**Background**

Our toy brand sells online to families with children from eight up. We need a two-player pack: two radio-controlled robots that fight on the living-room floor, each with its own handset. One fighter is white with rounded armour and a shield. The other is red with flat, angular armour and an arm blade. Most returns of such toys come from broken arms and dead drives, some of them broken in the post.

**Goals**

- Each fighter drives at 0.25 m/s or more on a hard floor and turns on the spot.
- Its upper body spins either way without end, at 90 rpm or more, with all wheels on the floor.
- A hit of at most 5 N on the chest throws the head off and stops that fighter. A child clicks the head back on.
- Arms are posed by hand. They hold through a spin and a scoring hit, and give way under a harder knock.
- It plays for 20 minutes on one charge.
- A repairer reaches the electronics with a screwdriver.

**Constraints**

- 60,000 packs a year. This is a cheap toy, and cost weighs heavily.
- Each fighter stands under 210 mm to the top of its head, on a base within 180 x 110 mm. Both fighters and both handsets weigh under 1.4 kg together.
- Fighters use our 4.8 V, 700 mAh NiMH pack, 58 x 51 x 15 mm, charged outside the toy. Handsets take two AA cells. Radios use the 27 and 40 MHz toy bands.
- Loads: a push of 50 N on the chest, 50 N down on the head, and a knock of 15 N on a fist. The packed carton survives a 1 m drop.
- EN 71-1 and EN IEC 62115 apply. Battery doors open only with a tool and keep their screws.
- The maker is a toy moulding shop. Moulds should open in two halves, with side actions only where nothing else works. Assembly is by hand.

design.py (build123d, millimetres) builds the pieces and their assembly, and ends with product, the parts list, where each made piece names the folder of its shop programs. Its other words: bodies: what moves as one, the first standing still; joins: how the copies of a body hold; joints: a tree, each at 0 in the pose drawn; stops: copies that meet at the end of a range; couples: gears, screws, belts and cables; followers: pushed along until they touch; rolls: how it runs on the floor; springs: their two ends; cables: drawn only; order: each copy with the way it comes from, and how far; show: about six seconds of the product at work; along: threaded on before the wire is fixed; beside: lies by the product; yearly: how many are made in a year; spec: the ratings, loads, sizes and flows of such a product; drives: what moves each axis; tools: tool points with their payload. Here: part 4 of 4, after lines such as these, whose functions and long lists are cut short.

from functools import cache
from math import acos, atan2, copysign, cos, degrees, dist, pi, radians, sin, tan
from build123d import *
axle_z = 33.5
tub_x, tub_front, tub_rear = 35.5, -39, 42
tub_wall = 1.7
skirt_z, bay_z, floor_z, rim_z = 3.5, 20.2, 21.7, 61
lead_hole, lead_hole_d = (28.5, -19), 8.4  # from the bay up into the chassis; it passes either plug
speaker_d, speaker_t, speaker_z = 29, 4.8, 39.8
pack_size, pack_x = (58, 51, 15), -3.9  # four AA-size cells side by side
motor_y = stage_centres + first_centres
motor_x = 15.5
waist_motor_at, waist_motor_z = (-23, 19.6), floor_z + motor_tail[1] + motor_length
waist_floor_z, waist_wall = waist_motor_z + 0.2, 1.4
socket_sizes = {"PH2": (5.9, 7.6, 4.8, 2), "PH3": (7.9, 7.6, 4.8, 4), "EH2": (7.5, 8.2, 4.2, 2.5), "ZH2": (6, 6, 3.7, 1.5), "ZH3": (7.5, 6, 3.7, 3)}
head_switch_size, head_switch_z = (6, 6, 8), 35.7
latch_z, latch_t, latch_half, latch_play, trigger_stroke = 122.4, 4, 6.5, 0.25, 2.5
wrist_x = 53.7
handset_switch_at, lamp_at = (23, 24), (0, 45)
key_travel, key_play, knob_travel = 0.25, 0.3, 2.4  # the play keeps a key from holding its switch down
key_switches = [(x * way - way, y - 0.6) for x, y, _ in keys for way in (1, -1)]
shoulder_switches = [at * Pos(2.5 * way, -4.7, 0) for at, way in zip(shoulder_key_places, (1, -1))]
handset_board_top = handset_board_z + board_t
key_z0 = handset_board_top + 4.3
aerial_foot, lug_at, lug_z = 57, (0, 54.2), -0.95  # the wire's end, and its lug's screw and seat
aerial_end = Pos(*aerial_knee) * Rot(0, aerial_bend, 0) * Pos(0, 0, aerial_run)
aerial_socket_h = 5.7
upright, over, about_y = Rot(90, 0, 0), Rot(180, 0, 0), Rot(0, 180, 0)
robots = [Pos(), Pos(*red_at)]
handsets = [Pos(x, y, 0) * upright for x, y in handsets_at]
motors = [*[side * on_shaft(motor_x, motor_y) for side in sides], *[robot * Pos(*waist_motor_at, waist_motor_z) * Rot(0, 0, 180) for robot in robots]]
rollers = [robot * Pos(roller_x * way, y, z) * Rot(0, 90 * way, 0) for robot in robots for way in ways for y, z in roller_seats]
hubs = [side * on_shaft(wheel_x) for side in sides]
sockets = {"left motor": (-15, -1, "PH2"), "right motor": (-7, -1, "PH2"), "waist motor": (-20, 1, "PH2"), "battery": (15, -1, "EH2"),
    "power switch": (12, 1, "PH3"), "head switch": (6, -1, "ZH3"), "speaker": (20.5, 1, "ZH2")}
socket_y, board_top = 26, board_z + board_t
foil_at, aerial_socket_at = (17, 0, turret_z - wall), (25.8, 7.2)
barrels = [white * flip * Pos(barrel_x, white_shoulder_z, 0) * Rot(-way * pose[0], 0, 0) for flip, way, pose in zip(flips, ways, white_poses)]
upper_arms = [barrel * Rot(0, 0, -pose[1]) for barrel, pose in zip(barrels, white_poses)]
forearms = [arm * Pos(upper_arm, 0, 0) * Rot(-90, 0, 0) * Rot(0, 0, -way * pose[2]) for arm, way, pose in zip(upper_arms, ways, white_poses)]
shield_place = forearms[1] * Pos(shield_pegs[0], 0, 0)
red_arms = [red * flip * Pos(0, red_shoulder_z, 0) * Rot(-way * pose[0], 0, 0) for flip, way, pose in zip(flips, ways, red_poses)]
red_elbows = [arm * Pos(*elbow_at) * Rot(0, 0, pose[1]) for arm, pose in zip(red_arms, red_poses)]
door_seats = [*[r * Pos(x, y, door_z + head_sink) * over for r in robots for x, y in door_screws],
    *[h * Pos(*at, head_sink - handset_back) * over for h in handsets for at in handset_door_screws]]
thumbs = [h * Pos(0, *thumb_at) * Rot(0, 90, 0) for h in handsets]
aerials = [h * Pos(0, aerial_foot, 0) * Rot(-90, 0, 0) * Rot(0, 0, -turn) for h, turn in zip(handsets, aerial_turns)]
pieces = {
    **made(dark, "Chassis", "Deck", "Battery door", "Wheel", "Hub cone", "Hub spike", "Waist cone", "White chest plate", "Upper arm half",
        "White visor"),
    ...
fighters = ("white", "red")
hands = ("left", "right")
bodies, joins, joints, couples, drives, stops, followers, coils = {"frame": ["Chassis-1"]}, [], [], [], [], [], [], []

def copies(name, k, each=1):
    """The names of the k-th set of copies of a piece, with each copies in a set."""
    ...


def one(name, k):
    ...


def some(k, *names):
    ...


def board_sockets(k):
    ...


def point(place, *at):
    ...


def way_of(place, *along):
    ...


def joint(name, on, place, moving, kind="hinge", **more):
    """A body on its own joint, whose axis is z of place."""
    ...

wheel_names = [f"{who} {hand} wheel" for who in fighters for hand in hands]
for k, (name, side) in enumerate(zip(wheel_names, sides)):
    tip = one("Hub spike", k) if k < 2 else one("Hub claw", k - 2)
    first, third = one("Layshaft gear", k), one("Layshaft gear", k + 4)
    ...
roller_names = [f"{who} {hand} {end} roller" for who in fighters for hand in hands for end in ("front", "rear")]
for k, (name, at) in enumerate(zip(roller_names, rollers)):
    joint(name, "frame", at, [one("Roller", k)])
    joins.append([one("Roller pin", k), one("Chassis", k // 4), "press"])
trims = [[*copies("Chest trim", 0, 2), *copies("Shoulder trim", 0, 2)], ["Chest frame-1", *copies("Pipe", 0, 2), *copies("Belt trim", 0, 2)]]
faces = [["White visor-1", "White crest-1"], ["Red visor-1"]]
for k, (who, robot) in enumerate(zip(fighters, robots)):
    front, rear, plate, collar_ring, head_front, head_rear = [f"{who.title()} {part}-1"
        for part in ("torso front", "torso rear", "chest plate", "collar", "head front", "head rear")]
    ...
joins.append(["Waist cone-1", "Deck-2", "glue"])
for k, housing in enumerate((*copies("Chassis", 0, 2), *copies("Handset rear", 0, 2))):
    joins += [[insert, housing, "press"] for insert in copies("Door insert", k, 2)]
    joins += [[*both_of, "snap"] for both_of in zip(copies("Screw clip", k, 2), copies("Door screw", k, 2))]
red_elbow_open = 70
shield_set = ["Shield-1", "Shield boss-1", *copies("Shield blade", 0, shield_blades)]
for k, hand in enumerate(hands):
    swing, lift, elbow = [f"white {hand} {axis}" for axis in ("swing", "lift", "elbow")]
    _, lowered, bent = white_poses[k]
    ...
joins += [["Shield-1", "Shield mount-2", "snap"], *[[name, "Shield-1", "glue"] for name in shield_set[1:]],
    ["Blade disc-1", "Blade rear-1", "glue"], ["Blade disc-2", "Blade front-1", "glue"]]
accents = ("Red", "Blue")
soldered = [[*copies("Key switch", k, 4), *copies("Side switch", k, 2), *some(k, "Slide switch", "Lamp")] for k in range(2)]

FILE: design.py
for k, accent in enumerate(accents):
    contacts = some(k, "Plus contact", "Minus contact", "Link contact")
    joins += [[name, f"{accent} handset board-1", "solder"] for name in (*soldered[k], *contacts)]
    joint(f"{accent.lower()} thumb wheel", "frame", thumbs[k], [f"{accent} handset wheel-1"])
    joins += [[one("Roller pin", len(rollers) + k), one("Handset front", k), "press"], [*some(k, "Aerial tip", "Aerial"), "overmould"],
        [*some(k, "Aerial lug", "Aerial"), "crimp"]]
    pushes = [(f"{accent} key", "Key", [Pos(*at, key_z0) * over for at in key_switches]),
        (f"{accent} shoulder key", "Side", [at * Pos(0, 0, handset_board_top + 1.6) * upright for at in shoulder_switches])]
    for cap, kind, places in pushes:
        for i, at in enumerate(places):
            name, unit = f"{cap.lower()} {i + 1}", some(k * len(places) + i, f"{kind} button", f"{kind} switch")
            joint(name, "frame", handsets[k] * at, [one(cap, i), unit[0]], "slide", range=[0, key_travel], holds_by=unit)
            stops.append({"joint": name, "at": key_travel, "between": unit})
    joint(f"{accent.lower()} knob", "frame", handsets[k] * Pos(*handset_switch_at, handset_board_top + 3.5) * Rot(0, -90, 0),
        [f"{accent} knob-1", one("Slider", k)], "slide",
          range=[0, knob_travel], holds_by=some(k, "Slider", "Slide switch"))
joins.append(["Red side grip-1", "Handset rear-1", "glue"])


# Order of assembly. Gears, clutch, waist bearings, latch and pawls are greased on the way; the friction rings stay dry.
# A cemented arm is changed whole, after the torso's screws and its keeper's; the lock screw and four deck screws lay the receiver board open.
def put(names, way=None, travel=30, **more):
    return {"put": [names] if isinstance(names, str) else names, **({"from": list(way), "travel": travel} if way else {}), **more}


def group(name, steps, way, travel=30, **more):
    return [{"group": name, "steps": steps}, put(f"@{name}", way, travel, **more)]


up, down, ahead, behind = (0, 0, 1), (0, 0, -1), (0, -1, 0), (0, 1, 0)


def gear_train(k):
    """Motor, axle and layshaft each get their gears, then are laid in the tray, where the loose gears roll into mesh. The wheel stands on the bench."""
    out, back = way_of(hubs[k]), way_of(hubs[k], 0, 0, -1)
    layshaft = [put(one("Layshaft", k)), put(one("Layshaft gear", k), back), put(one("Layshaft gear", k + 4), out)]
    axle = [put(one("Axle", k)), put(one("Output gear", k), back), put(one("Axle gear", k), back), put(one("Wheel", k), out)]
    return [*motor_steps(k), *group(f"axle {k + 1}", axle, up, 45), *group(f"layshaft {k + 1}", layshaft, up, 45)]


def motor_steps(k):
    return group(f"motor {k + 1}", [put(some(k, "Motor", "Rotor")), put(one("Pinion", k), way_of(motors[k]))], up, 50)


def door_steps(k, door, outside):
    """The clips keep the screws in the door."""
    screws = [put(door), put(copies("Door screw", k, 2), outside), put(copies("Screw clip", k, 2), way_of(door_seats[2 * k], 0, 1, 0), 10)]
    return group(f"door {k + 1}", screws, outside)


def base_steps(k):
    who, pair_of = fighters[k], (2 * k, 2 * k + 1)
    spindle = [put(one("Waist shaft", k)), *[put(name, down, 40) for name in some(k, "Clutch spring", "Clutch disc", "Waist gear")],
        put(one("Shaft clip", k), behind, 15), put(one("Push rod", k), down, 75), *[put(name, up, 45) for name in some(k, "Ejector spring", "Ejector")]]
    receiver = [put(f"{who.title()} receiver board-1"), put(board_sockets(k), up, 10)]
    return [
        put(one("Chassis", k), up if k else None), put([*copies("Door insert", k, 2), *copies("Roller", k, 4)], down),
        *[put(copies("Roller pin", i, 2), way_of(hubs[i])) for i in pair_of],
        put(one("Front panel", k), up, 60), put(one("Speaker", k), up, 50), put(some(k, "Power switch", "Power slider"), up),
        put(one("Gearbox tray", k), up, 50), put(some(k, "Head switch", "Head button"), up), *[step for i in pair_of for step in gear_train(i)],
        put(one("Gearbox lid", k), up), put([*copies("Gearbox screw", k, 2), *copies("Mounting screw", k, 2)], up),
        *motor_steps(4 + k), *group(f"{who} waist tray", [put(one("Waist tray", k)), put(copies("Gear pin", k, 2), up)], up),
        *[put(gear, up) for gear in some(k, "Waist first gear", "Waist second gear")], *group(f"{who} spindle", spindle, up),
        put(one("Waist lid", k), up, 70), put(copies("Waist screw", k, 3), up),
        *group(f"{who} receiver", receiver, up, 60), put(copies("Board screw", k, 3), up),
        *group(f"{who} deck", [put(one("Deck", k)), put(one("Foil aerial", k), down, 50)], up, 90), put(copies("Deck screw", k, 4), down, 70),
        put(one("Waist bush", k), up, 45),
        *[put(name, way_of(hubs[i])) for i in pair_of for name in (one("Hub cone", i), one("Hub claw", i - 2) if k else one("Hub spike", i))],
        put(some(k, "Battery pack", "Battery plug"), down), *door_steps(k, one("Battery door", k), down),
    ]


def white_arm_steps(k):
    at, arm, hinge = forearms[k], upper_arms[k], barrels[k]
    inward, along, rearward = way_of(at, 0, 0, -1), way_of(at, 1, 0, 0), way_of(hinge, 0, 0, -1)
    halves, caps, bands = copies("Upper arm half", k, 2), copies("Shoulder cap", k, 2), copies("Band", k, 2)
    link = [put(halves[0]), put([one("Lift ring", k), *copies("Elbow ring", k, 2)], way_of(arm, 0, 0, -1)), put(halves[1], way_of(arm, 0, 0, -1))]
    return [*link, put(one("Forearm outer", k), way_of(at)), put(one("Forearm inner", k), inward),
        put(some(k, "Elbow screw", "Forearm screw"), inward),
            put(bands[0], along, 55), put(one("Shield mount", k), way_of(at), 10), put(bands[1], along),
            put(one("White fist upper", k), way_of(at, 0, -1, 0)), put(one("White fist lower", k), way_of(at, 0, 1, 0)),
            put(one("Shoulder front", k), way_of(hinge)), *[put(name, rearward) for name in some(k, "Pawl", "Pawl spring", "Shoulder rear", "Shoulder screw")],
            put(caps[0], way_of(hinge), 10), put(caps[1], rearward, 10), put(one("Stem ring", k), way_of(hinge, -1, 0, 0), 15)]


def red_arm_steps(k):
    at = red_arms[k]
    fore, aft = way_of(at), way_of(at, 0, 0, -1)
    link, plates, arm, shells, fist = [some(k, f"{part} front", f"{part} rear") for part in ("Shoulder link", "Shoulder plate", "Red upper arm",
        "Red forearm", "Red fist")]
    caps = copies("Boss cap", k, 4)
    return [put(plates[0]), *group(f"red link {k + 1}", [put(link[0]), put([*copies("Lift ring", 1 + k, 2), one("Lift ring", 6 + k)], aft), put(link[1], aft)], aft),
            *group(f"red upper arm {k + 1}", [put(arm[0]), put(copies("Elbow ring", 2 + k, 2), aft), put(arm[1], aft)], aft), put(plates[1], aft),
            put(shells[0], fore), put(shells[1], aft), put([one("Elbow screw", 2 + k), one("Wrist screw", k)], aft),
            put(fist[0], fore), put(fist[1], aft), put(caps[::2], fore, 10), put(caps[1::2], aft, 10),
                put(one("Stem ring", 2 + k), way_of(at, -1, 0, 0), 15)]


def upper_steps(k):
    """The torso is filled and closed lying on its chest, then slid on the waist shaft and locked there."""
    who = fighters[k]
    front, rear, plate, collar_ring, head_front, head_rear = [f"{who.title()} {part}-1"
        for part in ("torso front", "torso rear", "chest plate", "collar", "head front", "head rear")]
    chest = [put(front), *[put(name, ahead) for name in (plate, *trims[k])], put(one("Latch", k), behind, 50),
        put(one("Latch screw", k), behind, 50)]
    head = [put(head_front), *[put(trim, ahead) for trim in faces[k]], put(head_rear, behind), put(one("Head screw", k), behind)]
    arms = [step for i, hand in enumerate(hands) for step in (*group(f"{who} {hand} arm", (white_arm_steps, red_arm_steps)[k](i), behind, 40),
        put(one("Stem keeper", 2 * k + i), behind), put(copies("Keeper screw", 2 * k + i, 2), behind))]
    torso = [*chest, *arms, put(one("Latch spring", k), behind), put(rear, behind, 50), put(copies("Torso screw", k, 4), behind, 50)]
    pushed = {name: [0, trigger_stroke, 0] for name in (*some(k, "Latch", "Latch screw"), plate)}
    return [put(collar_ring, up, 45), *group(f"{who} torso", torso, up, 45), put(one("Lock screw", k), behind, 50),
        *group(f"{who} head", head, up, 50, aside=pushed)]


def handset_steps(k):
    accent = accents[k]
    units = [*[some(i, f"{kind} switch", f"{kind} button") for kind, each in (("Key", 4), ("Side", 2)) for i in range(k * each, (k + 1) * each)],
        some(k, "Slide switch", "Slider")]
    board = [put(f"{accent} handset board-1"), *[put(unit, ahead, 15) for unit in (*units, one("Lamp", k))], put(f"{accent} knob-1", ahead, 15)]
    face = [put(one("Handset front", k)), put(f"{accent} handset wheel-1", ahead), put(one("Roller pin", len(rollers) + k), way_of(thumbs[k])),
        put(copies(f"{accent} key", 0, 4), behind), put(copies(f"{accent} shoulder key", 0, 2), behind)]
    whip = [put(one("Aerial", k)), put(one("Aerial tip", k), way_of(aerials[k] * aerial_end), 10), put(one("Aerial sleeve", k), in_place="threaded"),
        put(one("Aerial lug", k), down, 10)]
    return [put(one("Handset rear", k)), *([] if k else [put("Red side grip-1", (-1, 0, 0), 10)]),
        put([*some(k, "Plus contact", "Minus contact", "Link contact"), *copies("Door insert", 2 + k, 2)], behind),
        *group(f"handset board {k + 1}", board, ahead), *group(f"aerial {k + 1}", whip, ahead), put(one("Aerial screw", k), ahead),
        *group(f"handset face {k + 1}", face, ahead), put(copies("Handset screw", k, 4), behind), *[put(cell, behind) for cell in copies("Cell", k, 2)],
        *door_steps(2 + k, one("Handset door", k), behind)]


flat_out, flat_back = way_of(red_arms[1]), way_of(red_arms[1], 0, 0, -1)
order = [
    *base_steps(0), *upper_steps(0),
    *group("shield", [put("Shield-1"), put(shield_set[1:], way_of(shield_place))], way_of(shield_place)),
    *base_steps(1), put("Waist cone-1", up), *upper_steps(1),
    put("Blade rear-1", flat_out), put("Blade front-1", flat_back), put(copies("Blade screw", 0, 2), flat_back), put("Blade disc-1", flat_out, 10),
        put("Blade disc-2", flat_back, 10),
    *[step for k in range(2) for step in group(f"handset {k + 1}", handset_steps(k), ahead)],
]


# Supply, in each fighter: a fused 4.8 V NiMH pack (1.6 A with all motors stalled) through the bay's plug to J1, the 2 A power switch on J2,
#   which cuts the whole supply, a 2 A resettable fuse and a MOSFET against reversal. That rail feeds three bridges of four 4 A MOSFETs
#   and the speaker's transistor; D2 clamps it at 8 V when the toy is pushed and its motors generate. A 16 V regulator gives 3.3 V, 15 mA
#   for the receiver stages and the decoder. The pack is unplugged and charged outside, on a bought USB lead
# Left wheel motor: Q10 to Q13, J3. Right wheel motor: Q14 to Q17, J4. Waist motor: Q18 to Q21, J5.
#   Each draws 0.5 A at most, through two 26 AWG leads.
# Head switch: decoder input, J6; it opens when the head leaves, and the decoder stops all drives.
# Speaker: Q2, J7. Foil aerial: receiver stage, J8, by a lead that is long enough to lift the deck off; trimmer C10 tunes it.
# Plugs: J1 is JST EH, J2 to J5 are PH, J6 and J7 ZH, J8 PicoBlade; J2 and J6 have three poles, with the middle one empty.
# The red fighter and the red handset work on 27.145 MHz, the white fighter and the blue handset on 40.68 MHz.
# Handset: two AA cells, 3 V, 20 mA, through the contacts' pins and the slide switch to the encoder and oscillator; one lead goes to the aerial's lug.
def lead(place, finish, *way):
    return {"d": 0.8, "finish": finish, "through": [["frame", point(place, *at), way_of(place, *along)] for at, along in way]}


def leads(robot):
    """Both leads from each socket to its part."""
    found, plug_z, under = [], board_top + 2.4, waist_floor_z - 1.9
    for s, finish in ((1, "red plastic"), (-1, "black plastic")):
        start = {name: ((x + s * socket_sizes[kind][3] / 2, edge * (socket_y + 2.2), board_top + socket_sizes[kind][2] / 2), (0, edge, 0))
            for name, (x, edge, kind) in sockets.items()}
        drop = {name: ((x + s, edge * (socket_y + 6), plug_z - 5), down) for name, (x, edge, _) in sockets.items()}
        low_run = lambda name, z=under: [start[name], drop[name], ((sockets[name][0] + s, -socket_y - 6, z + 5), down),
            ((sockets[name][0] + s, -socket_y - 1, z), behind)]
        tab_x, tab_y, tab_z = motor_x - 22.8, motor_y - 9, axle_z + 3 * s
        # a wheel motor's leads come down outside the gearbox and go in by its notch; way is 1 on the left, -1 on the right
        notch = lambda way: [((-13.4 * way, (13.2 + 0.45 * s) * way, 39), down), ((-10.4 * way, (14.3 + 0.45 * s) * way, 32.2 + 0.4 * s), (way, 0, 0)),
            ((tab_x * way, tab_y * way, tab_z), (way, 0, s))]
        ways_to = [
            [*low_run("left motor"), ((-12.6 + 0.6 * s, -14, under), behind), ((-12.6 + 0.6 * s, 10, under), behind),
                ((-12.8 + 0.5 * s, 13.2 + 0.45 * s, under - 3.3), down), *notch(1)],
            [*low_run("right motor"), ((-2, -18.5 - s, under), (1, 0, 0)), ((9, -18.5 - s, under), (2, 1, 0)), *notch(-1)],
            [*low_run("head switch", under + 1), ((13 + s, -23, under + 1), (2, 1, 0)), ((17 + s, -16, 42), down), ((17 + s, -13.2, 35), down),
                ((11, -12.9 - 0.4 * s, 31.5), (-1, 0, 0)), ((4, -12.4 - 0.5 * s, 31.4), (-1, 0.2, 0)), ((0.6 * s, -6, 31.5), behind),
                ((0.7 * s, -2.5, 31.5), behind), ((1.2 * s, 0, head_switch_z - 3), (0, 1, 1))],
            [start["battery"], drop["battery"], ((22 + s, -26, 50), (1, 1, -3)), ((lead_hole[0] + s, lead_hole[1], 30), down),
                ((lead_hole[0] + s, lead_hole[1], 17), down), ((29.8 + s, -7, 6.4), behind)],
            [((29.8 + s, 13, 6.4), behind), ((30.4, 19 + s, 10 + s), (0, 1, 1)), ((pack_x + pack_size[0] / 2, 21 + s, 12.6), (-1, 0, 0))],
            [start["waist motor"], drop["waist motor"], ((-20.5 + s, 32.5, 40), down),
                ((waist_motor_at[0] + 3 * s, waist_motor_at[1] + 8.8, waist_motor_z - 22.2), (0, -0.3, -1))],
            [start["power switch"], ((10 + s, 33, plug_z - 3), (-1, 0.3, -1)), ((-1.5 + 1.5 * s, tub_rear - tub_wall - 6, rim_z - 2.5), down)],
            [start["speaker"], drop["speaker"], ((14 + s, 33.5, 53), (-1, 0, -1)), ((5 + 2 * s, tub_rear - tub_wall - speaker_t - 0.05, 49),
                (-1, 0.6, -0.5))],
        ]
        found += [lead(robot, finish, *way) for way in ways_to]
    (x, y), z = aerial_socket_at, board_top + aerial_socket_h + 2.7
    folds = [((x, y, z - 2.7), up), ((x, y - 3, z), ahead), ((x, -12, z), ahead), ((x - 3, -15, z), (-1, 0, 0)), ((x - 6, -12, z), behind),
        ((x - 6, 18, z), behind), ((x - 9, 21, z), (-1, 0, 0)), ((x - 12, 18, z), ahead), ((x - 12, -11, z), ahead), ((x - 12, -16, foil_at[2] - 0.1), (0, -1, 1))]
    return [*found, lead(robot, "yellow plastic", *folds)]


handset_aerial_pad = (6, 48)
cables = [*leads(robots[0]), *leads(robots[1]),
          *[lead(h, "yellow plastic", ((*handset_aerial_pad, handset_board_top), up), ((5, 52, 5.5), (-0.3, 1, 0)),
          ((0.9, aerial_foot + 0.6, 0.3), (-1, 0, -0.6))) for h in handsets]]

reach_out = {
    "white left swing": -70, "white left lift": -12, "white left elbow": -12, "white right swing": -95, "white right lift": -12, "white right elbow": 15,
    "red left swing": -45, "red left elbow": red_elbow_open, "red right swing": -45, "red right elbow": red_elbow_open,
}
drive_keys = [f"{accent.lower()} key {i}" for accent in accents for i in (1, 2)]
spin_keys = ["red shoulder key 1", "blue shoulder key 2"]
product = {
    "name": "Radio-controlled fighting robots, two-robot pack",
    "yearly": 60000,
    "pieces": pieces,
    "bodies": bodies,
    "joins": joins,
    "joints": joints,
    "stops": stops,
    "couples": couples,
    "followers": followers,
    "springs": coils,
    "drives": drives,
    "tools": [{"on": "White fist upper-1", "at": point(forearms[0], wrist_x + 14, 0, 0), "payload_kg": 0.02},
        {"on": "Red fist front-1", "at": point(red_elbows[0], 15, -66, 0), "payload_kg": 0.02}],
    "rolls": {"along": [0, -1, 0], "wheels": [*[[name, one("Wheel", k)] for k, name in enumerate(wheel_names)],
        *[[name, one("Roller", k)] for k, name in enumerate(roller_names) if "front" in name]]},
    "beside": ["Chassis-2", "Handset rear-1", "Handset rear-2"],
    "cables": cables,
    "order": order,
    "show": [
        {"move": dict.fromkeys(drive_keys, key_travel), "seconds": 0.2},
        {"move": {"roll": 60, **reach_out}, "seconds": 1.4},
        {"move": {**dict.fromkeys(drive_keys, 0), **dict.fromkeys(spin_keys, key_travel), "red left lift": -15, "red right lift": -15}, "seconds": 0.4},
        {"move": {"white waist": 1440, "red waist": -1440}, "seconds": 2.4, "steady": True},
        {"move": {**dict.fromkeys(spin_keys, 0), "red trigger": trigger_stroke}, "seconds": 0.3},
        {"move": {"red head": 40}, "seconds": 0.4},
        {"move": {"roll": 0, "red trigger": 0}, "seconds": 1},
    ],
    # The loads are a child's push on the chest plate and on the head, and a knock on the fist of three times a fighter's weight.
    "spec": {"grams": 1140, "volts": 4.8, "run_hours": 0.33, "loads": [
        *[{"on": f"{who.title()} chest plate-1", "newtons": 50, "way": list(behind)} for who in fighters],
        {"on": "White head rear-1", "newtons": 50, "way": list(down)},
        *[{"on": fist, "newtons": 15, "way": list(up)} for fist in ("White fist upper-1", "Red fist front-1")],
    ]},
}
